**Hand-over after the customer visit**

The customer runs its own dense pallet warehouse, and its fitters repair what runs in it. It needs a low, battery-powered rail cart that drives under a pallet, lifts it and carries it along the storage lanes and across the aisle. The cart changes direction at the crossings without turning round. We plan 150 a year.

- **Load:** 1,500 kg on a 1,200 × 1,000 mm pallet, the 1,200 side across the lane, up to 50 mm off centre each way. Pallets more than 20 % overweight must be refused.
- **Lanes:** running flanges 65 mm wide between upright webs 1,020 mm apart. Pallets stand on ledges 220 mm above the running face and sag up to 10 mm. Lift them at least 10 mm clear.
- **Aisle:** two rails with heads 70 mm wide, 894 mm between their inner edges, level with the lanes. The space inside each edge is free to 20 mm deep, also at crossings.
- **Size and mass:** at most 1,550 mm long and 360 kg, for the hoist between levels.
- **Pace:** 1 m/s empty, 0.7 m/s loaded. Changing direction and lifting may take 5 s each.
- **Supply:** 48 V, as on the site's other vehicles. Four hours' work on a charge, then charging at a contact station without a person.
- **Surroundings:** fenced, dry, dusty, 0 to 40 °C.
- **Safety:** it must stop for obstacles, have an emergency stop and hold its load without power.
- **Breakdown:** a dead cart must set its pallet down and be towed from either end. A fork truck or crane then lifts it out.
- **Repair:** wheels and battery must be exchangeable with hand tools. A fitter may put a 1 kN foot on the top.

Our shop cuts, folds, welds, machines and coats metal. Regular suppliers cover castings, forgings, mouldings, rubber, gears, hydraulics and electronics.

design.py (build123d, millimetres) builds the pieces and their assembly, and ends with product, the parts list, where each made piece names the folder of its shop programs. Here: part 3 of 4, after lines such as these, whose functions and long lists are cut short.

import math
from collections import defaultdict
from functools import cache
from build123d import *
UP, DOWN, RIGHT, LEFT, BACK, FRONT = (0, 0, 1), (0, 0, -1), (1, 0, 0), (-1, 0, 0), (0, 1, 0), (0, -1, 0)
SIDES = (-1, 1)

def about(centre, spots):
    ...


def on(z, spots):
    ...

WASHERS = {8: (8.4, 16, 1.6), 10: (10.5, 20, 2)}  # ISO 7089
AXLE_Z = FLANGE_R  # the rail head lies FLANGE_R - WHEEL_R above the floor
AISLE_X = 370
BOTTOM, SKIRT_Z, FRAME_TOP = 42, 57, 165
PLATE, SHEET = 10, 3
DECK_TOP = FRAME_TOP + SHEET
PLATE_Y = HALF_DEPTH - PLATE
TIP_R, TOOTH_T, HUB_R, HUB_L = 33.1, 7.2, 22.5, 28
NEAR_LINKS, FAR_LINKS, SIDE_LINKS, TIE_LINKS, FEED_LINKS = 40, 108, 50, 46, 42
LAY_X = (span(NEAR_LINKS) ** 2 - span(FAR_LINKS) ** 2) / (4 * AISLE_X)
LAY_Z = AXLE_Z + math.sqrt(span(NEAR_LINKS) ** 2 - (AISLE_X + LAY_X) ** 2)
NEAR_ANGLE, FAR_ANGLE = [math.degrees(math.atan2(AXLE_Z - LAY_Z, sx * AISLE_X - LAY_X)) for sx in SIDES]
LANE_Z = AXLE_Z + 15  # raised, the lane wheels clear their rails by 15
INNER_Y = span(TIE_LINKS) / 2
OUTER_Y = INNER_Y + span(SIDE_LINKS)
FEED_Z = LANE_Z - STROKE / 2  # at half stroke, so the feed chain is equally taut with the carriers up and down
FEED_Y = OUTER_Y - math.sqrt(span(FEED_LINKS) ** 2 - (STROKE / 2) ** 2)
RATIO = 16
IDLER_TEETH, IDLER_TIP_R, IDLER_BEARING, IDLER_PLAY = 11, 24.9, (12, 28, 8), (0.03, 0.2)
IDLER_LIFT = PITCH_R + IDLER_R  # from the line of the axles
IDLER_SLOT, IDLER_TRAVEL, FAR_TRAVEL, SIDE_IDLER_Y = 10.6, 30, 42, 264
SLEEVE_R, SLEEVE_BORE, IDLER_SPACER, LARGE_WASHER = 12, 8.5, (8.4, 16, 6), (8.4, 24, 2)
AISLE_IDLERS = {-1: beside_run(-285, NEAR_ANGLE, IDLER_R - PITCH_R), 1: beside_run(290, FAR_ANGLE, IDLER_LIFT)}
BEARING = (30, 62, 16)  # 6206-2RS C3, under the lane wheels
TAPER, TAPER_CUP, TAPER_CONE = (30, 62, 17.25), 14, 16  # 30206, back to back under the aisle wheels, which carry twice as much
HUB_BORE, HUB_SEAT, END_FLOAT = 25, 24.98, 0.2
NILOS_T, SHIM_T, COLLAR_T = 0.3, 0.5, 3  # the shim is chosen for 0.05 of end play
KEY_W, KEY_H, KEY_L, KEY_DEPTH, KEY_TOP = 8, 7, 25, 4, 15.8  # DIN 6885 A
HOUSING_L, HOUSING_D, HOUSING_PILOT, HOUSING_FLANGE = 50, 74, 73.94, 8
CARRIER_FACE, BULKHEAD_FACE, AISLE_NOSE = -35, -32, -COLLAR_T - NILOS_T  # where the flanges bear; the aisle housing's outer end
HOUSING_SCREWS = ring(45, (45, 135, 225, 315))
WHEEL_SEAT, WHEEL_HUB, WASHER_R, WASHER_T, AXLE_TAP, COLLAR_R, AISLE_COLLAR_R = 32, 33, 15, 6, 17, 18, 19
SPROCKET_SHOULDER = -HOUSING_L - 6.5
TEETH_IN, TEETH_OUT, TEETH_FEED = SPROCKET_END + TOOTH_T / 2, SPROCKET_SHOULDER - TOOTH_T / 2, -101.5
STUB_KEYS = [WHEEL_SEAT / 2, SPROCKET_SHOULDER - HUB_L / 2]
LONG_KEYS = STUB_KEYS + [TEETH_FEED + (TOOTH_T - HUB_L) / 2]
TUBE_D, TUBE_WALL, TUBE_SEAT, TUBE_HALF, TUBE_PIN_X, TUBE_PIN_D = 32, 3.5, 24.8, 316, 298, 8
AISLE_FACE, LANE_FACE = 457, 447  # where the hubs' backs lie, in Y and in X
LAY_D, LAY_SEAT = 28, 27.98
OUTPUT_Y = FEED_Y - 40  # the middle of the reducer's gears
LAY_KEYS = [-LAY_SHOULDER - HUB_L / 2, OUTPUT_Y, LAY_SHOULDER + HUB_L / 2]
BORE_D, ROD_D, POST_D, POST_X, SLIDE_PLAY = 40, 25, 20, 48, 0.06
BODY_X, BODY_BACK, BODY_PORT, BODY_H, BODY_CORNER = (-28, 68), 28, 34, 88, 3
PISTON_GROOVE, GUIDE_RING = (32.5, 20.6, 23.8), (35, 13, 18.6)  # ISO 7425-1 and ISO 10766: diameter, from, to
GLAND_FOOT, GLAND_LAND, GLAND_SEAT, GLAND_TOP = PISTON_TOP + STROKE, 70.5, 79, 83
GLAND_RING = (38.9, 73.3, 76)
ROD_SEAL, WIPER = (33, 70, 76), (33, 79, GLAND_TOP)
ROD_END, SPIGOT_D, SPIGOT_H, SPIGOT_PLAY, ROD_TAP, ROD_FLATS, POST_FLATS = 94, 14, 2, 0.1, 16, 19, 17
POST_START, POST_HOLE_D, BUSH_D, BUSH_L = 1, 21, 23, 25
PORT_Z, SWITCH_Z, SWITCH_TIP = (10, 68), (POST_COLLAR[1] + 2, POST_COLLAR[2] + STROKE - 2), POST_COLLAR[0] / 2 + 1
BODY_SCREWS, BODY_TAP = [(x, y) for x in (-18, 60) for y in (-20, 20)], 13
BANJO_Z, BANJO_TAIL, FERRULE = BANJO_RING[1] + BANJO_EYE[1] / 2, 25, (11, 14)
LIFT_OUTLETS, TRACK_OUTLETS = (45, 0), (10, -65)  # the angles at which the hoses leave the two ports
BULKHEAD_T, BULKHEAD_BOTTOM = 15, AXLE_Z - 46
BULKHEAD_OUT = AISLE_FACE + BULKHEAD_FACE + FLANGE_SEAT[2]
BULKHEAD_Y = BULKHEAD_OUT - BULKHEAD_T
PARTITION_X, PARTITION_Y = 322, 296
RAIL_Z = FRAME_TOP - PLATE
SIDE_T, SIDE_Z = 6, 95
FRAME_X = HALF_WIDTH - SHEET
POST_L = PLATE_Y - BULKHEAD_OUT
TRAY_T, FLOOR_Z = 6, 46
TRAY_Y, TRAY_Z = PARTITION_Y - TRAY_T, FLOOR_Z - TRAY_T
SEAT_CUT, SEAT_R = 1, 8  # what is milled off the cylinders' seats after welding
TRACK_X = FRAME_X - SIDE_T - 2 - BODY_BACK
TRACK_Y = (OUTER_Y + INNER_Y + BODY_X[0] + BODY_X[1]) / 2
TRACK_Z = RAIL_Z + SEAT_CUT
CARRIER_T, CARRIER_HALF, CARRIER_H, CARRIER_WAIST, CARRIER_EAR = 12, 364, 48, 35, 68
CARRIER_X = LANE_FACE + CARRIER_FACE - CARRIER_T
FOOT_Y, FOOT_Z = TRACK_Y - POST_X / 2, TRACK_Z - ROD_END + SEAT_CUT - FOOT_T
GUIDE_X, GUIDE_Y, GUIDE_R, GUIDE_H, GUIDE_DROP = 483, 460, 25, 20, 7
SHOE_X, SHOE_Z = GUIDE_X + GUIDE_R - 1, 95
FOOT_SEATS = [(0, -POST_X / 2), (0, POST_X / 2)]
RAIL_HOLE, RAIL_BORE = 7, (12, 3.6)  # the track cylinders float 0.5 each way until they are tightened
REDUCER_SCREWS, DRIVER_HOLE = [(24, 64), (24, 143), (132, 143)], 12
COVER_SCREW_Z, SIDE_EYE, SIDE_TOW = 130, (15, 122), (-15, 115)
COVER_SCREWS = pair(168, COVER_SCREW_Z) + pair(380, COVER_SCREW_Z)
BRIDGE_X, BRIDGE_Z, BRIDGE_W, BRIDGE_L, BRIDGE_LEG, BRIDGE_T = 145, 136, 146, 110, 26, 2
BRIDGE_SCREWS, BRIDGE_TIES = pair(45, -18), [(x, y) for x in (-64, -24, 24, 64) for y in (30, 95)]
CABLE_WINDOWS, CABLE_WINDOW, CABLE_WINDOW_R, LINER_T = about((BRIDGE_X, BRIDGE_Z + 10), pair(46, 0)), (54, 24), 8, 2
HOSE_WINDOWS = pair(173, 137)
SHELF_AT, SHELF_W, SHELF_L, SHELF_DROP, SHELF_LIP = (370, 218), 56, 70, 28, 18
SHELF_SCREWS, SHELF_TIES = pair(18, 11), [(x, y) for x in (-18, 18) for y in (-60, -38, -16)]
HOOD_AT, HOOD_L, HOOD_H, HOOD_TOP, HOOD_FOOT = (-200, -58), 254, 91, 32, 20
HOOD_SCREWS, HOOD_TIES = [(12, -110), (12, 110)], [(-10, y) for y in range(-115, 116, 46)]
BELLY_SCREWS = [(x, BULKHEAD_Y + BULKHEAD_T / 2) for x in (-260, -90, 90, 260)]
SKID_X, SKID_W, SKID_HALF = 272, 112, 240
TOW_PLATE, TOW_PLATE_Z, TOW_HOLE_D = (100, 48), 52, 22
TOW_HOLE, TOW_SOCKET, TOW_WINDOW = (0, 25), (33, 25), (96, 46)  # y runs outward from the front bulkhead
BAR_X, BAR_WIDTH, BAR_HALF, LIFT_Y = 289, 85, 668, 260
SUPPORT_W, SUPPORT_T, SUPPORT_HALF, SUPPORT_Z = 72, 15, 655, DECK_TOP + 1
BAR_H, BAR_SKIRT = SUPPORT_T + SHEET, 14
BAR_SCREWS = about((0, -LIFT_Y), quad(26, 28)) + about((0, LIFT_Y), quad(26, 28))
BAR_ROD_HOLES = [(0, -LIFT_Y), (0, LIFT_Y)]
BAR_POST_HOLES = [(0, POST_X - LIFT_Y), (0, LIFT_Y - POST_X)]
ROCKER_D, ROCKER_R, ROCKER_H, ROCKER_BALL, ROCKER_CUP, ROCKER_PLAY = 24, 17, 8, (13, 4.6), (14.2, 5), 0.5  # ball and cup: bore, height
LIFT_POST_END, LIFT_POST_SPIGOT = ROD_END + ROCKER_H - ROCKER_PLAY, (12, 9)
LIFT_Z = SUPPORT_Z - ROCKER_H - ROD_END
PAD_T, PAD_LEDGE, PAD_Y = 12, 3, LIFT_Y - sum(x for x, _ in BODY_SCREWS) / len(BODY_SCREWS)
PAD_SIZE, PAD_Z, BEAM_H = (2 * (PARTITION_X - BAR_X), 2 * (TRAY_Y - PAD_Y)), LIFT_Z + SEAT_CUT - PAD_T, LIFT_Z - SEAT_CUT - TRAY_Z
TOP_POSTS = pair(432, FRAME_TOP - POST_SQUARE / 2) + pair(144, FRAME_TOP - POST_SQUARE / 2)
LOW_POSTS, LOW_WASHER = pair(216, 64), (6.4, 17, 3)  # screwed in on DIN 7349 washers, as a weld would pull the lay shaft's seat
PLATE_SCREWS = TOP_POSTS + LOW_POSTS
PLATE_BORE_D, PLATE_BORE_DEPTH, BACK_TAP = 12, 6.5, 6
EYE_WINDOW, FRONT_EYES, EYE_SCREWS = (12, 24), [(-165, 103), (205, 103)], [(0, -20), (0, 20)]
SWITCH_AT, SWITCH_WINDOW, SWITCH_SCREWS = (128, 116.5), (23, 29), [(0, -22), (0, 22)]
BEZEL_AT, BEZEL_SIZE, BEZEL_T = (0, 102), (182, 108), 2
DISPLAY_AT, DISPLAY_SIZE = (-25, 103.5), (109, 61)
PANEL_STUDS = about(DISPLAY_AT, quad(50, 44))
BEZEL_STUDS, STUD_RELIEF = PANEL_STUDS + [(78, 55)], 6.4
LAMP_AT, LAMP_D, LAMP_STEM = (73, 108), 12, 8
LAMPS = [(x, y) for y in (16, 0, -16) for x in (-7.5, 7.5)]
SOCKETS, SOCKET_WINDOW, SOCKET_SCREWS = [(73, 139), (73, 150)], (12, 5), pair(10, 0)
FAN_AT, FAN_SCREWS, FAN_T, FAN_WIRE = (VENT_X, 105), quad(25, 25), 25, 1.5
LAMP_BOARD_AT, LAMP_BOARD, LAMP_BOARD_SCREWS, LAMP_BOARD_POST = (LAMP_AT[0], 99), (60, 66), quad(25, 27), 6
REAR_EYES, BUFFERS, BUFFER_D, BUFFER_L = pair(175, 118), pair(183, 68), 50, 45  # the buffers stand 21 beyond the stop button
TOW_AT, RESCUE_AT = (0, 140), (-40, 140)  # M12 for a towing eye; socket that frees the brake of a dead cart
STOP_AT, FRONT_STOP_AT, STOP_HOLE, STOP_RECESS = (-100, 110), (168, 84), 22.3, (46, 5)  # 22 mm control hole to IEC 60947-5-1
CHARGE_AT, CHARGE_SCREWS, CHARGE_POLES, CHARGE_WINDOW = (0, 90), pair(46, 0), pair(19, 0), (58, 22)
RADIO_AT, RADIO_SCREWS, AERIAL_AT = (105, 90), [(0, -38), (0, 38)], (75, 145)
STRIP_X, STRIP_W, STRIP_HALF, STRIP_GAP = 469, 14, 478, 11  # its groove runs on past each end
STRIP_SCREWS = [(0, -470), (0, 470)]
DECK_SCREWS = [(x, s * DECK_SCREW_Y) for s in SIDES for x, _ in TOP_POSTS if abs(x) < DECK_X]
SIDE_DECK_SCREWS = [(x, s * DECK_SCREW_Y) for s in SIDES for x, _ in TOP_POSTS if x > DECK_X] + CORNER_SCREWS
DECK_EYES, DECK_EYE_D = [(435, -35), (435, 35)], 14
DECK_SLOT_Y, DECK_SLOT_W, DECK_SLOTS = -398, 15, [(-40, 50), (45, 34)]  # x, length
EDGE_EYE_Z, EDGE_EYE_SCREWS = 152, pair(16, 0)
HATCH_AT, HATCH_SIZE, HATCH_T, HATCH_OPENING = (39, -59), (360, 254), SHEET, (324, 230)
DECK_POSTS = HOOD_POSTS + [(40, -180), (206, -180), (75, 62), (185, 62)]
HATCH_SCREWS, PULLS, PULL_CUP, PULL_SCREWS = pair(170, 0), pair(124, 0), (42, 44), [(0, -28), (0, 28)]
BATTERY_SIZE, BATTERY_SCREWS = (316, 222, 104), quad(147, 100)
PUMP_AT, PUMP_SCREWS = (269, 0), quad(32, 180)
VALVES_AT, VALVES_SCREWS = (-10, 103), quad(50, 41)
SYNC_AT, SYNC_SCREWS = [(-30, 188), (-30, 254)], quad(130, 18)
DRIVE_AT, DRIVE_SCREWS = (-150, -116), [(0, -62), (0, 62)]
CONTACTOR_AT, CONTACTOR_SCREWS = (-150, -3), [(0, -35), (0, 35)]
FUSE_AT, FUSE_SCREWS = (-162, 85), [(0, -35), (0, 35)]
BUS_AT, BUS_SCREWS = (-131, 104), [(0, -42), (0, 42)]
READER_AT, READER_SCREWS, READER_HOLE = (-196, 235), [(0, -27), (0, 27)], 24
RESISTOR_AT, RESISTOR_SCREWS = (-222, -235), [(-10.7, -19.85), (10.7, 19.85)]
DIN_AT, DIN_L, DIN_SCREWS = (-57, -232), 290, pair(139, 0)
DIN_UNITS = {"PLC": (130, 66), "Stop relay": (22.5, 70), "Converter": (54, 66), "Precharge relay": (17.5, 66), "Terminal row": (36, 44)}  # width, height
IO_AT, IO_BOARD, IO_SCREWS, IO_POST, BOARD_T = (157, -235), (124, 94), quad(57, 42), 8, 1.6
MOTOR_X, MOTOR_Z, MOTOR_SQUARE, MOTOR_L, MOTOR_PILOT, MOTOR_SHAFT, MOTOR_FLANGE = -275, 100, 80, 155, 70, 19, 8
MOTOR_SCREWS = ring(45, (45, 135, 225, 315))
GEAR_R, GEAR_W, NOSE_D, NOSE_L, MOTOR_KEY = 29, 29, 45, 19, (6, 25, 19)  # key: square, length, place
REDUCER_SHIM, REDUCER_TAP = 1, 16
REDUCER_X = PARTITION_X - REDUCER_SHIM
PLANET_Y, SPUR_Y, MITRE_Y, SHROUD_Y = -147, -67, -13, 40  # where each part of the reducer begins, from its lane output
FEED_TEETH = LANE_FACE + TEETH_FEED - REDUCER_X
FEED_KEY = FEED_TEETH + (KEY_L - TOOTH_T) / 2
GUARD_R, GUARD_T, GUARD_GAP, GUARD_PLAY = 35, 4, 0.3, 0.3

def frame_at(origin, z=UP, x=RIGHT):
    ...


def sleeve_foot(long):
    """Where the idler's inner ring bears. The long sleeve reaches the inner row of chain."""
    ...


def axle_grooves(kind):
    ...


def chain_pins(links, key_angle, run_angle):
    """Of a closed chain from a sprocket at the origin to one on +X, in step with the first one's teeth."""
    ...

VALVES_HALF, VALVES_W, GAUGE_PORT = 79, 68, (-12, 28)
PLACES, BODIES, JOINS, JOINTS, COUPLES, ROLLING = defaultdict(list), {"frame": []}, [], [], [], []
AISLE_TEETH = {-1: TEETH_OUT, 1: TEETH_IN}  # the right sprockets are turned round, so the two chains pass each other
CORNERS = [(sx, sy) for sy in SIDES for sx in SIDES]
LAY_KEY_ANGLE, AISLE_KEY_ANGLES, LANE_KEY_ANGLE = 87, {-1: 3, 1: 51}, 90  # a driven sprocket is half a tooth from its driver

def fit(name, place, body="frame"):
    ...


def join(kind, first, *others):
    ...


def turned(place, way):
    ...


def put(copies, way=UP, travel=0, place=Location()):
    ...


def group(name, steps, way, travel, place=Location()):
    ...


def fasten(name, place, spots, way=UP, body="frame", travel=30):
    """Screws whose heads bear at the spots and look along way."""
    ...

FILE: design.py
def hinge(name, place, parent="frame"):
    JOINTS.append({"name": name, "type": "hinge", "on": parent, "moves": name, "at": list(place.position), "axis": [abs(v) for v in turned(place, UP)]})


def key_at(place, z, body, d=HUB_BORE):
    return put(fit("Key", place * frame_at((d / 2 - KEY_DEPTH, 0, z), RIGHT, UP), body), RIGHT, 10, place)


def corner_name(sx, sy):
    return f"{'front' if sy < 0 else 'rear'} {'left' if sx < 0 else 'right'}"


BULKHEADS = {sy: frame_at((0, sy * BULKHEAD_Y + (sy > 0) * BULKHEAD_T, 0), FRONT) for sy in SIDES}
BULKHEAD_NAMES = {-1: "Bulkhead", 1: "Rear bulkhead"}
END_PLATES = {sy: frame_at((0, sy * PLATE_Y, 0), (0, sy, 0), (-sy, 0, 0)) for sy in SIDES}
SIDE_COVERS = {sx: frame_at((sx * FRAME_X, 0, 0), (sx, 0, 0), (0, sx, 0)) for sx in SIDES}
TRAY = Pos(0, 0, FLOOR_Z)
TOW = frame_at((0, -BULKHEAD_OUT, TOW_PLATE_Z), UP, LEFT)

def weld_frame():
    """MIG fillet welds, in a jig; side plate to top rail a 3 mm fillet outside, which the side cover hides. All seats are milled afterwards."""
    bulkheads = {sy: fit(BULKHEAD_NAMES[sy], BULKHEADS[sy]) for sy in SIDES}
    partitions = {-1: fit("Left partition", frame_at((-PARTITION_X - PLATE, 0, 0), RIGHT, BACK)), 1: fit("Right partition", frame_at((PARTITION_X, 0, 0), RIGHT, BACK))}
    beams = {sy: fit("Cross beam", frame_at((0, sy * TRAY_Y, TRAY_Z), (0, sy, 0), (-sy, 0, 0))) for sy in SIDES}
    steps = [put(bulkheads[-1]), put(list(partitions.values()), UP, 130), put(bulkheads[1], UP, 150), put(list(beams.values()), UP, 130)]
    for sx, sy in CORNERS:
        pad = fit("Cylinder pad", frame_at((sx * BAR_X, sy * PAD_Y, PAD_Z), UP, (sx, 0, 0)))
        join("weld", partitions[sx], bulkheads[sy], beams[sy], pad)
        join("weld", beams[sy], pad)
        steps.append(put(pad, UP, 110))
    for sx in SIDES:
        side = fit("Side plate", SIDE_COVERS[sx] * Pos(0, 0, -SIDE_T))
        rail = fit("Top rail", frame_at((0, 0, RAIL_Z), UP, (sx, 0, 0)))
        tow_nut = fasten("Tow nut", SIDE_COVERS[sx], on(-SIDE_T, [SIDE_TOW]), DOWN)
        join("weld", side, *bulkheads.values(), *tow_nut["put"])
        join("weld", rail, partitions[sx], side, *bulkheads.values())
        steps += [*group(side.lower(), [put(side), tow_nut], (sx, 0, 0), 20), put(rail, UP, 20)]
    tray = fit("Floor tray", Pos(0, 0, TRAY_Z))
    join("weld", tray, *partitions.values(), *beams.values())
    steps.append(put(tray, DOWN, 30))
    for sx in SIDES:
        skid = fit("Fork skid", frame_at((sx * SKID_X, 0, TRAY_Z + BAR_H - BAR_SKIRT), DOWN, (sx, 0, 0)))
        join("weld", skid, tray, partitions[sx])  # stitched
        steps.append(put(skid, DOWN, 30))
    for sy in SIDES:
        posts = [fit("Plate post", END_PLATES[sy] * Pos(x, z, -POST_L)) for x, z in TOP_POSTS]
        shoes = [fit("Lead-in shoe", frame_at((0, 0, SHOE_Z), (0, 0, sx * sy), (sx, 0, 0)) * Pos(0, 0, -PLATE / 2)) for sx in SIDES]
        join("weld", bulkheads[sy], *posts, *shoes)
        steps.append(put(posts + shoes, (0, sy, 0), 80))
    tow = fit("Tow plate", TOW)
    join("weld", bulkheads[-1], tow)
    return steps + [put(tow, FRONT, 80)]


def cylinder(name, place, hand, body, switches):
    block = fit("Cylinder body A" if hand > 0 else "Cylinder body B", place)
    bush = fit("Guide bush", place * Pos(POST_X, 0, BODY_H - BUSH_L))
    rod, cup = fit("Piston rod", place, body), fit("Piston seal", place * Pos(0, 0, PISTON_GROOVE[1]), body)
    band = fit("Guide ring", place * Pos(0, 0, GUIDE_RING[1]), body)
    gland = fit("Gland", place)
    seal = fit("Rod seal", place * frame_at((0, 0, ROD_SEAL[2]), DOWN))
    wiper = fit("Wiper", place * Pos(0, 0, WIPER[1]))
    o_ring = fit("Gland O-ring", place * Pos(0, 0, (GLAND_RING[1] + GLAND_RING[2]) / 2))
    clip = fit("Gland circlip", place * Pos(0, 0, GLAND_TOP))
    port, upright = (0, hand, 0), turned(place, UP)[2] > 0
    post = fit("Lift post" if upright else "Guide post", place * Pos(POST_X, 0, 0), body)
    join("press", block, bush)
    join("press", gland, wiper)
    join("snap", gland, seal)  # seals and O-ring are whole rings, folded or stretched into their grooves, not opened
    join("snap", block, clip)
    join("snap", rod, band)
    outlets = [in_xz(angle) for angle in (LIFT_OUTLETS if upright else TRACK_OUTLETS)]
    fittings = [fit("Banjo", place * frame_at((0, hand * BODY_PORT, z), port, x)) for z, x in zip(PORT_Z, outlets)]
    fittings += [fit("Stroke switch", place * frame_at((POST_X, hand * SWITCH_TIP, z), (0, -hand, 0))) for z in SWITCH_Z if switches]
    return [put(block), put(bush, UP, 30, place),
            *group(name + " piston", [put(rod), {"put": [cup], "in_place": "opened"}, put(band, DOWN, 12, place)], UP, 90, place),
            *group(name + " gland", [put(gland), {"put": [seal, o_ring], "in_place": "opened"}, put(wiper, UP, 10, place)], UP, 35, place),
            put(clip, UP, 15, place), put(post, DOWN, 100, place), put(fittings, port, 30, place)]


def fit_cylinders():
    """Two opposite corners have switches. The base screws are tightened last, with bars and carriers on their spigots."""
    steps = []
    for sx, sy in CORNERS:
        name, inward = corner_name(sx, sy), (0, -sy, 0)
        lift = frame_at((sx * BAR_X, sy * LIFT_Y, LIFT_Z), UP, inward)
        steps += group(name + " lift cylinder", cylinder(name + " lift", lift, -sx * sy, "bars", sx != sy), UP, 110)
        steps.append(fasten("Cap screw M6x20", lift, on(SEAT_CUT - PAD_T, BODY_SCREWS), DOWN, travel=50))
        track = frame_at((sx * TRACK_X, sy * TRACK_Y, TRACK_Z), DOWN, inward)
        steps += group(name + " track cylinder", cylinder(name + " track", track, sx * sy, "carriers", sx != sy), DOWN, 135)
        steps.append(fasten("Button screw M6x16", track, on(RAIL_BORE[1] + SEAT_CUT - PLATE, BODY_SCREWS), DOWN))
    return steps


def ball_bearings(place, housing, shaft, body):
    rings = [[fit("Wheel bearing outer", place * Pos(0, 0, z), "carriers"), fit("Wheel bearing inner", place * Pos(0, 0, z), body)] for z in (-BEARING[2], -HOUSING_L)]
    join("press", shaft, *[r[1] for r in rings])
    return [put(housing), put(rings[0], UP, 20, place), put(shaft, DOWN, 90, place), put(rings[1], DOWN, 140, place)]


def taper_bearings(place, housing, shaft, body):
    """Packed with grease; the circlip and its shim set the end play."""
    steps = [put(housing)]
    for z, way, travel in ((AISLE_NOSE, UP, 20), (-HOUSING_L, DOWN, 60)):
        back = place * frame_at((0, 0, z), way)
        rings = [fit(name, back * Pos(0, 0, -TAPER[2]), on_body) for name, on_body in (("Taper cup", "frame"), ("Taper cone", body))]
        join("press", shaft, rings[1])
        steps += [put(rings, UP, travel, back), put(fit("Nilos ring", back, body), UP, travel, back)]
    steps.insert(3, put(shaft, UP, 90, place))
    return steps + [put(fit("Bearing shim", back * Pos(0, 0, NILOS_T), body), UP, travel, back)]


def axle_unit(name, place, key_way, body, kind, teeth=TEETH_OUT, sprocket_name="Sprocket"):
    """Housing, bearings and axle go in as one; sprocket and wheel follow from either side."""
    aisle, long = kind == "Aisle", kind == "Long"
    spin, carrier = frame_at(place.position, turned(place, UP), key_way), "frame" if aisle else "carriers"
    housing, shaft = fit("Aisle housing" if aisle else "Bearing housing", place, carrier), fit(kind + " axle", spin, body)
    unit = (taper_bearings if aisle else ball_bearings)(place, housing, shaft, body)
    clips = [fit(n, spin * Pos(0, 0, z - t), body) for n, (_, t, z) in zip(("Bearing circlip", "Sprocket circlip"), axle_grooves(kind))]
    join("snap", shaft, *clips)
    steps = group(name + " axle", unit + [put(clips[0], DOWN, 120, place), key_at(spin, STUB_KEYS[1], body)], UP, 170 if long else 95, place)
    screws, face = ("Button screw M8x20", BULKHEAD_FACE) if aisle else ("Cap screw M8x16", CARRIER_FACE)
    steps.append(fasten(screws, place, on(face + HOUSING_FLANGE, HOUSING_SCREWS), UP, carrier))
    sprocket_copy = fit(sprocket_name, spin * frame_at((0, 0, teeth), UP if teeth == TEETH_IN else DOWN), body)
    steps += [put(sprocket_copy, DOWN, 115 if long else 34, place), put(clips[1], DOWN, 85 if long else 6, place)]
    core, tread = [fit(("Aisle " if aisle else "Lane ") + part, spin, body) for part in ("wheel", "tread")]
    join("overmould", tread, core)  # cast round the blasted and primed core
    steps += [key_at(spin, STUB_KEYS[0], body), *group(name + " wheel", [put(core), {"put": [tread], "in_place": "poured"}], UP, 45, place),
              put(fit("Wheel washer", spin * Pos(0, 0, WHEEL_HUB), body), UP, 20, place),
              fasten("Countersunk screw M8x20", spin, [(0, 0, WHEEL_HUB + WASHER_T)], UP, body)]
    return steps, spin, shaft, sprocket_copy, core


def pinned_sprocket(spin, z, key_z, hub_way, body, path):
    """A sprocket that a set screw holds on its key."""
    place = spin * frame_at((0, 0, z), hub_way)
    copy = fit("Sprocket", place, body)
    return copy, [key_at(spin, key_z, body), {"put": [copy], "path": path}, fasten("Set screw M6x6", place, [(KEY_H - KEY_DEPTH + HUB_BORE / 2 + 6, 0, HUB_L / 2)], RIGHT, body, 8)]


def in_xz(angle):
    return (math.cos(math.radians(angle)), 0, math.sin(math.radians(angle)))


def in_yz(angle):
    return (0, math.cos(math.radians(angle)), math.sin(math.radians(angle)))


FEED_ANGLE = math.degrees(math.atan2(FEED_Z - LANE_Z, FEED_Y - OUTER_Y))
CHAINS = {"Near chain": (NEAR_LINKS, LAY_KEY_ANGLE, NEAR_ANGLE), "Far chain": (FAR_LINKS, LAY_KEY_ANGLE, FAR_ANGLE), "Side chain": (SIDE_LINKS, LANE_KEY_ANGLE, 180),
          "Tie chain": (TIE_LINKS, -LANE_KEY_ANGLE, 180), "Feed chain": (FEED_LINKS, LANE_KEY_ANGLE, FEED_ANGLE)}


def run_chain(name, place, body, follower, driver, sprockets):
    copy = fit(name, place, body)
    COUPLES.append({"follows": follower, "drive": driver, "between": sprockets, "belt": copy})
    return {"put": [copy], "in_place": "opened"}


def fit_idler(name, place, chain_step, body):
    """place lies on the chain's side of a bulkhead or carrier and looks away from it. The bolt clamps the bearing's inner ring."""
    belt = chain_step["put"][0]
    kind, couple = belt.rsplit("-", 1)[0], next(c for c in COUPLES if c.get("belt") == belt)
    long, aisle = kind in ("Far chain", "Tie chain"), body == "frame"
    steps = [put(fit("Slot nut", place * Pos(0, 0, -(BULKHEAD_T if aisle else CARRIER_T)), body), DOWN, 8, place)]
    if aisle:
        steps.append(put(fit("Large washer M8", place), UP, 10, place))
        place = place * Pos(0, 0, LARGE_WASHER[2])
    hub = place * Pos(0, 0, sleeve_foot(long))
    roller = min((Plane(hub).to_local_coords(port(belt, *pin, 0)) for pin in chain_pins(*CHAINS[kind])), key=lambda at: at.length)
    idler = [fit("Idler sprocket", hub * frame_at((0, 0, 0), UP, (roller.X, roller.Y, 0)), name), fit("Idler bearing", hub, body)]
    hinge(name, hub, body)
    COUPLES.append({**couple, "follows": name, "between": [idler[0], couple["between"][1]], "crossed": kind != "Near chain"})
    return steps + [put(fit("Long sleeve" if long else "Short sleeve", place, body), UP, 10, place), put(idler, UP, 10, place),
                    fasten("Idler spacer", hub, [(0, 0, IDLER_BEARING[2])], UP, body, 5),
                    fasten("Hexagon bolt M8x65" if long else "Hexagon bolt M8x45", hub, [(0, 0, IDLER_BEARING[2] + IDLER_SPACER[2])], UP, body, 67 if long else 47)]


def fit_aisle_wheels():
    steps, sprockets = [], {}
    for sx, sy in CORNERS:
        wheel, place = corner_name(sx, sy) + " aisle wheel", frame_at((sx * AISLE_X, sy * AISLE_FACE, AXLE_Z), (0, sy, 0))
        more, _, _, sprockets[sx, sy], core = axle_unit(corner_name(sx, sy) + " aisle", place, in_xz(AISLE_KEY_ANGLES[sx]), wheel, "Aisle", AISLE_TEETH[sx])
        hinge(wheel, place)
        ROLLING.append([wheel, core])
        steps += more
    return steps, sprockets


def fit_travel_drive(aisle_sprockets, lane_sprocket):
    """The reducer hangs on the lay shaft and finds its own place; only then is it shimmed to the partition and screwed tight.

    The steps of the aisle chains' idlers are given apart: they go on while the frame is still empty.
    """
    motor, lay = frame_at((MOTOR_X, FEED_Y + PLANET_Y, MOTOR_Z), BACK, LEFT), frame_at((LAY_X, 0, LAY_Z), BACK, in_xz(LAY_KEY_ANGLE))
    lane = frame_at((-REDUCER_X, FEED_Y, FEED_Z), LEFT, in_yz(-LANE_KEY_ANGLE))
    gears = [fit("Reducer", Pos(lane.position)), fit("Reducer input", motor, "motor"),
             fit("Reducer aisle output", lay * Pos(0, 0, FEED_Y), "travel"), fit("Reducer lane output", lane, "lane output")]
    servo = [put([fit("Servo motor", motor), fit("Servo rotor", motor, "motor")]),
             put(fit("Motor key", motor * frame_at((MOTOR_SHAFT / 2 - 3.5, 0, MOTOR_KEY[2]), RIGHT, UP), "motor"), RIGHT, 10, motor)]
    for name, place in (("travel", lay), ("motor", motor), ("lane output", lane)):
        hinge(name, place)
    COUPLES.append({"follows": "motor", "drive": "travel", "ratio": -RATIO, "between": [gears[1], gears[2]], "unit": True})
    COUPLES.append({"follows": "lane output", "drive": "motor", "ratio": -1 / RATIO, "between": [gears[3], gears[1]], "unit": True})
    unit = [put(gears), *group("servo", servo, FRONT, 40), fasten("Cap screw M5x16", motor, on(-MOTOR_FLANGE, MOTOR_SCREWS), DOWN)]
    steps = [{"group": "travel drive", "steps": unit}, {"put": ["@travel drive"], "path": [[NOSE_L, 0, 0], [0, 0, 9], [29, 0, 0], [0, 0, 140]]}]
    shaft, idlers = fit("Lay shaft", lay, "travel"), []
    steps += group("lay shaft", [put(shaft), *[key_at(lay, z, "travel", LAY_D if z == OUTPUT_Y else HUB_BORE) for z in LAY_KEYS]], FRONT, 860)
    for sy in SIDES:
        out = (0, sy, 0)
        place = frame_at((LAY_X, sy * AISLE_FACE, LAY_Z), out, in_xz(LAY_KEY_ANGLE))
        twin = fit("Twin sprocket", place * Pos(0, 0, TEETH_IN), "travel")
        rings = [fit(n, place * Pos(0, 0, -HOUSING_L), b) for n, b in (("Lay bearing outer", "frame"), ("Lay bearing inner", "travel"))]
        join("press", shaft, rings[1])
        cap = frame_at(place.position, out)
        steps += [put(twin, out, 60), put(fit("Lay spacer", place * Pos(0, 0, SPROCKET_SHOULDER), "travel"), out, 30), put(rings, out, 25),
                  put(fit("Bearing cap", cap), out, 25), fasten("Cap screw M8x20", cap, on(BULKHEAD_FACE + HOUSING_FLANGE, HOUSING_SCREWS))]
        for sx, name, angle in ((-1, "Near chain", NEAR_ANGLE), (1, "Far chain", FAR_ANGLE)):
            run = frame_at((LAY_X, sy * (AISLE_FACE + AISLE_TEETH[sx]), LAY_Z), FRONT, in_xz(angle))
            steps.append(run_chain(name, run, "frame", corner_name(sx, sy) + " aisle wheel", "travel", [aisle_sprockets[sx, sy], twin]))
            x, z = AISLE_IDLERS[sx]
            idlers += fit_idler(corner_name(sx, sy) + " aisle idler", frame_at((x, sy * BULKHEAD_Y, z), (0, -sy, 0)), steps[-1], "frame")
    for y, z in REDUCER_SCREWS:
        outside, way_in = frame_at((-PARTITION_X - PLATE, y, z), LEFT, BACK), [[-45, 0, 0], [0, -y, 0], [0, 0, DECK_TOP + 15 - z]]
        steps += [{"put": [fit("Reducer shim", outside * Pos(0, 0, -PLATE - REDUCER_SHIM))], "path": [[0, -35, 0], [0, 0, DECK_TOP + 15 - z]]},
                  {"put": [fit("Washer M10", outside)], "path": way_in}, {"put": [fit("Cap screw M10x25", outside * Pos(0, 0, WASHERS[10][2]))], "path": way_in}]
    feed_sprocket, more = pinned_sprocket(lane, FEED_TEETH, FEED_KEY, UP, "lane output", [[-26.5, 0, 0], [0, 0, -80]])
    feed = frame_at((-LANE_FACE - TEETH_FEED, OUTER_Y, LANE_Z), RIGHT, in_yz(FEED_ANGLE))
    return idlers, steps + more + [run_chain("Feed chain", feed, "chain guard", "rear lane axle", "lane output", [lane_sprocket, feed_sprocket])]  # swings with its guard, but is not fixed to it


def fit_bulkhead_parts():
    steps = []
    for sy in SIDES:
        outward = (0, sy, 0)
        grommets = [fit("Bulkhead grommet", frame_at((x, sy * BULKHEAD_OUT, z), outward)) for x, z in CABLE_WINDOWS]
        join("press", BULKHEAD_NAMES[sy] + "-1", *grommets)
        steps += [put(grommets, outward, 20), fasten("Thick washer M6", END_PLATES[sy], on(-POST_L, LOW_POSTS)),
                  fasten("Standoff M6x60", END_PLATES[sy], on(LOW_WASHER[2] - POST_L, LOW_POSTS))]
        bridge = frame_at((BRIDGE_X, sy * BULKHEAD_Y, BRIDGE_Z), UP, (-sy, 0, 0))
        steps += [put(fit("Cable bridge", bridge), UP, 60), fasten("Cap screw M5x16", bridge, [(x, BRIDGE_T, z) for x, z in BRIDGE_SCREWS], BACK)]
    for x, _ in DECK_SLOTS:
        place = frame_at((x, -BULKHEAD_Y, EDGE_EYE_Z), BACK, LEFT)
        steps += [put(fit("Edge sensor", place), UP, 30), fasten("Cap screw M3x30", place, on(22, EDGE_EYE_SCREWS))]
    return steps


def fit_side_parts():
    steps = []
    for sx, partition in zip(SIDES, ("Left partition-1", "Right partition-1")):
        grommets = [fit("Grommet", frame_at((sx * PARTITION_X, y, z), (-sx, 0, 0), BACK)) for y, z in HOSE_WINDOWS]
        join("press", partition, *grommets)
        steps += [put(grommets, (-sx, 0, 0), 15), *behind("Obstacle sensor", SIDE_COVERS[sx] * Pos(0, 0, -SIDE_T), SIDE_EYE, EYE_SCREWS),
                  put([fit("Photocell", Pos(sx * x, y, FRAME_TOP + 1)) for x, y in DECK_EYES], DOWN, 20)]
        for sy in SIDES:
            shelf = frame_at((sx * SHELF_AT[0], sy * SHELF_AT[1], RAIL_Z), UP, (sy, 0, 0))
            guide, roller = Pos(sx * GUIDE_X, sy * GUIDE_Y, RAIL_Z), corner_name(sx, sy) + " guide roller"
            hinge(roller, guide)
            steps += [put(fit("Hose shelf", shelf), DOWN, 135), fasten("Cap screw M4x8", shelf, on(-BRIDGE_T, SHELF_SCREWS), DOWN),
                      put([fit("Guide stud", guide), fit("Guide roller", guide, roller)], DOWN, 15)]
    return steps


def fit_undercarriage():
    """Both carriers with their eight wheels and their chains are built on the bench and go in from below. Their bays stay open there: the cart runs in a fenced rack.

    The rear axle drives its two inner wheels; the right one drives its front neighbour by the short tie chain, and that the front axle.
    Only the rear left chain is closed later, as the reducer's sprocket must pass it.
    """
    sides, shafts, twins, later = {}, {}, {}, []
    for sx in SIDES:
        out, inward = (sx, 0, 0), (-sx, 0, 0)
        plate = fit("Carrier", frame_at((sx * (CARRIER_X + CARRIER_T), 0, LANE_Z), inward, (0, -sx, 0)), "carriers")
        feet = [fit("Carrier foot", frame_at((sx * TRACK_X, sy * FOOT_Y, FOOT_Z), UP, out), "carriers") for sy in SIDES]
        join("weld", plate, *feet)
        steps = [put(plate), put(feet, out, 15)]
        for sy in SIDES:
            name, pair_axle = corner_name(sx, sy), ("front" if sy < 0 else "rear") + " lane axle"
            outer, inner = [frame_at((sx * LANE_FACE, sy * y, LANE_Z), out, BACK) for y in (OUTER_Y, INNER_Y)]
            more, spin, shafts[sx, sy], outer_sprocket, _ = axle_unit(name + " outer lane", outer, in_yz(sy * LANE_KEY_ANGLE), pair_axle, "Long")
            steps += more
            if (sx, sy) == (-1, 1):
                fed, more = pinned_sprocket(spin, TEETH_FEED, LONG_KEYS[2], DOWN, pair_axle, [[75, 0, 0]])
                steps += more
            wheel = name + " lane wheel"
            more, _, _, twins[sx, sy], _ = axle_unit(name + " inner lane", inner, in_yz(-sy * LANE_KEY_ANGLE), wheel, "Stub", TEETH_OUT, "Twin sprocket" if sx > 0 else "Sprocket")
            hinge(wheel, inner, "carriers")
            run = frame_at((sx * (LANE_FACE + TEETH_OUT), sy * OUTER_Y, LANE_Z), RIGHT, (0, -sy, 0))
            way = -1 if (sx, sy) == (1, -1) else 1
            side_chain = run_chain("Side chain", run, "carriers", *[wheel, pair_axle][::way], [twins[sx, sy], outer_sprocket][::way])
            idler = frame_at((sx * CARRIER_X, sy * SIDE_IDLER_Y, LANE_Z + IDLER_LIFT), inward, BACK)
            steps += more + fit_idler(name + " lane idler", idler, side_chain, "carriers")
            (later if (sx, sy) == (-1, 1) else steps).append(side_chain)
        sides[sx] = steps
    tie = frame_at((LANE_FACE + TEETH_IN, INNER_Y, LANE_Z), RIGHT, FRONT)
    tie_chain = run_chain("Tie chain", tie, "carriers", "front right lane wheel", "rear right lane wheel", [twins[1, -1], twins[1, 1]])
    sides[1] += [*fit_idler("tie idler", frame_at((CARRIER_X, 0, LANE_Z + IDLER_LIFT), LEFT, BACK), tie_chain, "carriers"), tie_chain]
    tubes, pins = [], []
    for sy in SIDES:
        pair_axle, place = ("front" if sy < 0 else "rear") + " lane axle", frame_at((0, sy * OUTER_Y, LANE_Z), RIGHT, UP)
        hinge(pair_axle, place, "carriers")
        tubes.append(fit("Cross tube", place, pair_axle))
        for sx in SIDES:
            pins.append(fit("Spring pin", Pos(sx * TUBE_PIN_X, sy * OUTER_Y, LANE_Z - TUBE_D / 2), pair_axle))
            join("press", pins[-1], tubes[-1], shafts[sx, sy])
    pivot = frame_at((-PARTITION_X - PLATE - GUARD_GAP - GUARD_T, FEED_Y, FEED_Z), RIGHT, in_yz(FEED_ANGLE + 180))
    hinge("chain guard", pivot)
    bench = [*sides[-1], put(fit("Chain guard", pivot, "chain guard"), RIGHT, 70), put(tubes, RIGHT, 45), *group("right carrier", sides[1], RIGHT, 45), put(pins, UP, 35)]
    seats = [(sx * TRACK_X, sy * FOOT_Y + y, FOOT_Z) for sx, sy in CORNERS for _, y in FOOT_SEATS]
    return [*group("undercarriage", bench, DOWN, 140), fasten("Countersunk screw M8x30", Location(), seats, DOWN, "carriers", 35)], fed, later


def on_tray(name, at, screws, m, foot, length=None):
    place = TRAY * Pos(*at)
    return [put(fit(name, place), UP, 125), fasten(f"Cap screw M{m}x{length or foot + m}", place, on(foot, screws))]


def fit_tray_units():
    steps = on_tray("Power pack", PUMP_AT, PUMP_SCREWS, 6, 6) + on_tray("Valve block", VALVES_AT, VALVES_SCREWS, 6, 6)
    hood = TRAY * frame_at((*HOOD_AT, HOOD_H), UP, BACK)
    steps += [put(fit("Pressure switch", TRAY * Pos(*VALVES_AT) * frame_at((-VALVES_HALF, *GAUGE_PORT), LEFT, UP)), LEFT, 10),
              put(fit("Shaft hood", hood), UP, 125), fasten("Cap screw M4x8", TRAY * Pos(*HOOD_AT), on(BRIDGE_T, HOOD_SCREWS))]
    for at in SYNC_AT:
        steps += on_tray("Synchroniser", at, SYNC_SCREWS, 6, 6)
    for name, at, screws in (("Servo drive", DRIVE_AT, DRIVE_SCREWS), ("Contactor", CONTACTOR_AT, CONTACTOR_SCREWS), ("Main fuse", FUSE_AT, FUSE_SCREWS),
                             ("Minus bar", BUS_AT, BUS_SCREWS)):
        steps += on_tray(name, at, screws, 4, 4)
    steps += on_tray("DIN rail", DIN_AT, DIN_SCREWS, 4, 1, 6)
    units, x = [], DIN_AT[0] + DIN_SCREWS[0][0] + 7
    for name, (width, _) in DIN_UNITS.items():
        units.append(fit(name, TRAY * Pos(x + width / 2, DIN_AT[1])))
        x += width + 1
    join("snap", "DIN rail-1", *units)
    place = TRAY * Pos(*IO_AT)
    return steps + [put(units, UP, 125), fasten("Standoff M3x8", place, on(0, IO_SCREWS)), put(fit("IO board", place * Pos(0, 0, IO_POST)), UP, 115),
                    fasten("Pan screw M3x6", place, on(IO_POST + BOARD_T, IO_SCREWS))]


def behind(name, plate, at, screws, ear=3):
    place = plate * Pos(*at)
    return [put(fit(name, place), DOWN, 20, plate), fasten("Cap screw M3x8", place, on(-ear, screws), DOWN)]


def front_plate_steps(plate):
    face = plate * Pos(0, 0, PLATE)
    bezel = fit("Bezel", face)
    studs = fasten("Bezel stud", face, on(0, BEZEL_STUDS), DOWN)
    join("weld", bezel, *studs["put"])
    lenses = [fit(name + " lens", face * Pos(*at, BEZEL_T)) for name, at in zip(("White", "Lime", "White", "White", "Green", "White"), about(LAMP_AT, LAMPS))]
    join("glue", bezel, *lenses)
    panel = [put(bezel), studs, put(lenses, UP, 10, plate)]
    for at in SOCKETS:
        panel += [put(fit("Data socket", face * Pos(*at)), DOWN, 10, plate), fasten("Pan screw M2x6", face * Pos(*at), on(BEZEL_T, SOCKET_SCREWS))]
    board_place = plate * Pos(*LAMP_BOARD_AT)
    steps = [put(fit("Front plate", plate)), *group("bezel", panel, UP, 25, plate), put(fit("Touch panel", plate * Pos(*DISPLAY_AT)), DOWN, 20, plate),
             fasten("Nut M3", plate, on(-3, PANEL_STUDS) + on(0, BEZEL_STUDS[len(PANEL_STUDS):]), DOWN),
             fasten("Standoff M3x6", board_place, on(0, LAMP_BOARD_SCREWS), DOWN), put(fit("Lamp board", board_place * Pos(0, 0, -LAMP_BOARD_POST - BOARD_T)), DOWN, 20, plate),
             fasten("Pan screw M3x6", board_place, on(-LAMP_BOARD_POST - BOARD_T, LAMP_BOARD_SCREWS), DOWN)]
    guard = plate * Pos(*FAN_AT, -FAN_T - FAN_WIRE)
    steps += [*behind("Main switch", plate, SWITCH_AT, SWITCH_SCREWS), put(fit("Fan", plate * Pos(*FAN_AT)), DOWN, 20, plate),
              put(fit("Fan guard", guard), DOWN, 20, plate), fasten("Cap screw M3x30", guard, on(0, FAN_SCREWS), DOWN)]
    stop = plate * Pos(*FRONT_STOP_AT)
    steps += [put(fit("Stop button", stop), UP, 20, plate), put(fit("Stop contacts", stop), DOWN, 15, plate)]
    return steps + [s for at in FRONT_EYES for s in behind("Obstacle sensor", plate, at, EYE_SCREWS)]


def rear_plate_steps(plate):
    face = plate * Pos(0, 0, PLATE)
    steps = [put(fit("Rear plate", plate)), *behind("Radio", plate, RADIO_AT, RADIO_SCREWS)]
    stop, block = plate * Pos(*STOP_AT), face * Pos(*CHARGE_AT)
    steps += [put(fit("Stop button", stop), UP, 20, plate), put(fit("Stop contacts", stop), DOWN, 15, plate),
              put(fit("Charging block", block), UP, 10, plate), fasten("Button screw M6x16", block, on(10, CHARGE_SCREWS)), fasten("Charging contact", block, on(10, CHARGE_POLES)),
              put([fit("Aerial", face * Pos(*AERIAL_AT)), fit("Rescue socket", face * Pos(*RESCUE_AT))] + [fit("Buffer", face * Pos(*at)) for at in BUFFERS], UP, 20, plate)]
    return steps + [s for at in REAR_EYES for s in behind("Obstacle sensor", plate, at, EYE_SCREWS)]


def fit_bar(bar):
    """The support lies on the rods' rockers. Its screws are tight on rods and posts, and keep it captive without clamping it."""
    rods, posts = on(-ROCKER_H, BAR_ROD_HOLES), LIFT_POST_SPIGOT[1] - ROCKER_PLAY
    return [fasten("Conical seat", bar, rods, UP, "bars"), fasten("Spherical washer", bar, rods, UP, "bars"), put(fit("Bar support", bar, "bars"), UP, 15),
            fasten("Shoulder screw", bar, on(SPIGOT_H - ROCKER_H, BAR_ROD_HOLES), UP, "bars", 40), fasten("Washer M8", bar, on(posts, BAR_POST_HOLES), UP, "bars"),
            fasten("Button screw M8x16", bar, on(posts + WASHERS[8][2], BAR_POST_HOLES), UP, "bars"),
            put(fit("Lifting bar", bar, "bars"), UP, 20), fasten("Countersunk screw M4x8", bar, on(BAR_H, BAR_SCREWS), UP, "bars")]

def fit_skin():
    steps = [put([fit("Deck post", TRAY * Pos(*at)) for at in DECK_POSTS], UP, 125), fasten("Button screw M6x16", TRAY, on(-TRAY_T, DECK_POSTS), DOWN)]
    for sy, name, parts in ((-1, "front plate", front_plate_steps), (1, "rear plate", rear_plate_steps)):
        steps += group(name, parts(END_PLATES[sy]), (0, sy, 0), 50)
        steps.append(fasten("Cap screw M6x12", END_PLATES[sy], on(PLATE - PLATE_BORE_DEPTH, PLATE_SCREWS)))
        belly = frame_at((0, 0, BOTTOM - SHEET), UP, (sy, 0, 0))
        steps += [put(fit("Belly plate" if sy > 0 else "Front belly plate", belly), DOWN, 45), fasten("Countersunk screw M4x8", belly, on(0, BELLY_SCREWS), DOWN)]
    steps.append(fasten("Rescue socket", TOW, on(0, [TOW_SOCKET]), DOWN))
    deck, nuts = fit("Deck", Pos(0, 0, FRAME_TOP)), fasten("Weld nut", Pos(*HATCH_AT, FRAME_TOP), on(0, HATCH_SCREWS), DOWN)
    join("weld", deck, *nuts["put"])
    steps += [*group("deck", [put(deck), nuts], UP, 20), fasten("Countersunk screw M4x8", Location(), on(DECK_TOP, DECK_SCREWS))]
    steps += on_tray("Battery", HATCH_AT, BATTERY_SCREWS, 6, 6)
    plug = fit("Battery plug", TRAY * Pos(HATCH_AT[0] - 60, HATCH_AT[1] + BATTERY_SIZE[1] / 2 - 21, BATTERY_SIZE[2] - 26))
    join("press", "Battery-1", plug)  # pushed in by hand and held by its own latch
    hatch = Pos(*HATCH_AT, DECK_TOP)
    pull_screws = [s for at in PULLS for s in about(at, PULL_SCREWS)]
    lid = [put(fit("Hatch", hatch)), put([fit("Flush pull", hatch * Pos(*at, HATCH_T)) for at in PULLS], UP, 15),
           fasten("Pan screw M3x8", hatch, on(HATCH_T + 1.2, pull_screws)), fasten("Nut M3", hatch, on(0, pull_screws), DOWN)]
    steps += [put(plug, UP, 50), *group("hatch", lid, UP, 20), fasten("Button screw M5x10", hatch, on(HATCH_T, HATCH_SCREWS))]
    for sx in SIDES:
        side, strip, bar = frame_at((0, 0, FRAME_TOP), UP, (sx, 0, 0)), Pos(sx * STRIP_X, 0, FRAME_TOP), Pos(sx * BAR_X, 0, SUPPORT_Z)
        steps += [put(fit("Side deck", side), UP, 20), fasten("Countersunk screw M4x8", side, on(SHEET, SIDE_DECK_SCREWS)),
                  put(fit("Side cover", SIDE_COVERS[sx]), (sx, 0, 0), 30), fasten("Countersunk screw M4x8", SIDE_COVERS[sx], on(SHEET, COVER_SCREWS)),
                  put(fit("Edge strip", strip), UP, 10), fasten("Countersunk screw M4x8", strip, on(SHEET, STRIP_SCREWS)),
                  *fit_bar(bar)]
    return steps


def order_of_assembly():
    steps = weld_frame() + fit_bulkhead_parts() + fit_side_parts() + fit_cylinders() + on_tray("Code reader", READER_AT, READER_SCREWS, 4, 4)
    steps += on_tray("Precharge resistor", RESISTOR_AT, RESISTOR_SCREWS, 3, 2, 8)
    wheels, aisle_sprockets = fit_aisle_wheels()
    undercarriage, lane_sprocket, last_chain = fit_undercarriage()
    idlers, drive = fit_travel_drive(aisle_sprockets, lane_sprocket)
    return steps + idlers + wheels + undercarriage + drive + last_chain + fit_tray_units() + fit_skin()


def copies(name, piece):
    return [piece.moved(place) for place in PLACES[name]]


# Hoses and cables. All lie on the frame: nothing that moves needs a lead.

HOSE, PLUS, MINUS, MOTOR, ENCODER = "black rubber", "red plastic", "black plastic", "orange plastic", "green plastic"
CONTROL, SAFETY, SIGNAL, SENSOR = "dark grey plastic", "yellow plastic", "violet plastic", "grey plastic"
CABLE_BEND = 3.3  # radius, in diameters


def port(copy, x, y, z):
    name, number = copy.rsplit("-", 1)
    return (PLACES[name][int(number) - 1] * Pos(x, y, z)).position


def banjo(number, straight):
    """The last corner of a hose, in line with its crimped end, and that end."""
    return [port(f"Banjo-{number}", BANJO_TAIL + out, 0, BANJO_Z) for out in (straight, 0)]


def lead(d, finish, *corners):
    """Runs straight from corner to corner, and round each in an arc."""
    points, r = [Vector(c) for c in corners], CABLE_BEND * d
    ways = [(b - a).normalized() for a, b in zip(points, points[1:])]
    through = [(points[0], ways[0])]
    for corner, before, after in zip(points[1:], ways, ways[1:]):
        half = math.radians(before.get_angle(after)) / 2
        middle = corner + (after - before).normalized() * (r / math.cos(half) - r)
        through += [(corner - before * r * math.tan(half), before), (middle, (before + after).normalized()), (corner + after * r * math.tan(half), after)]
    through.append((points[-1], ways[-1]))
    return {"d": d, "finish": finish, "through": [["frame", [round(v, 2) for v in at], [round(v, 3) for v in way]] for at, way in through]}
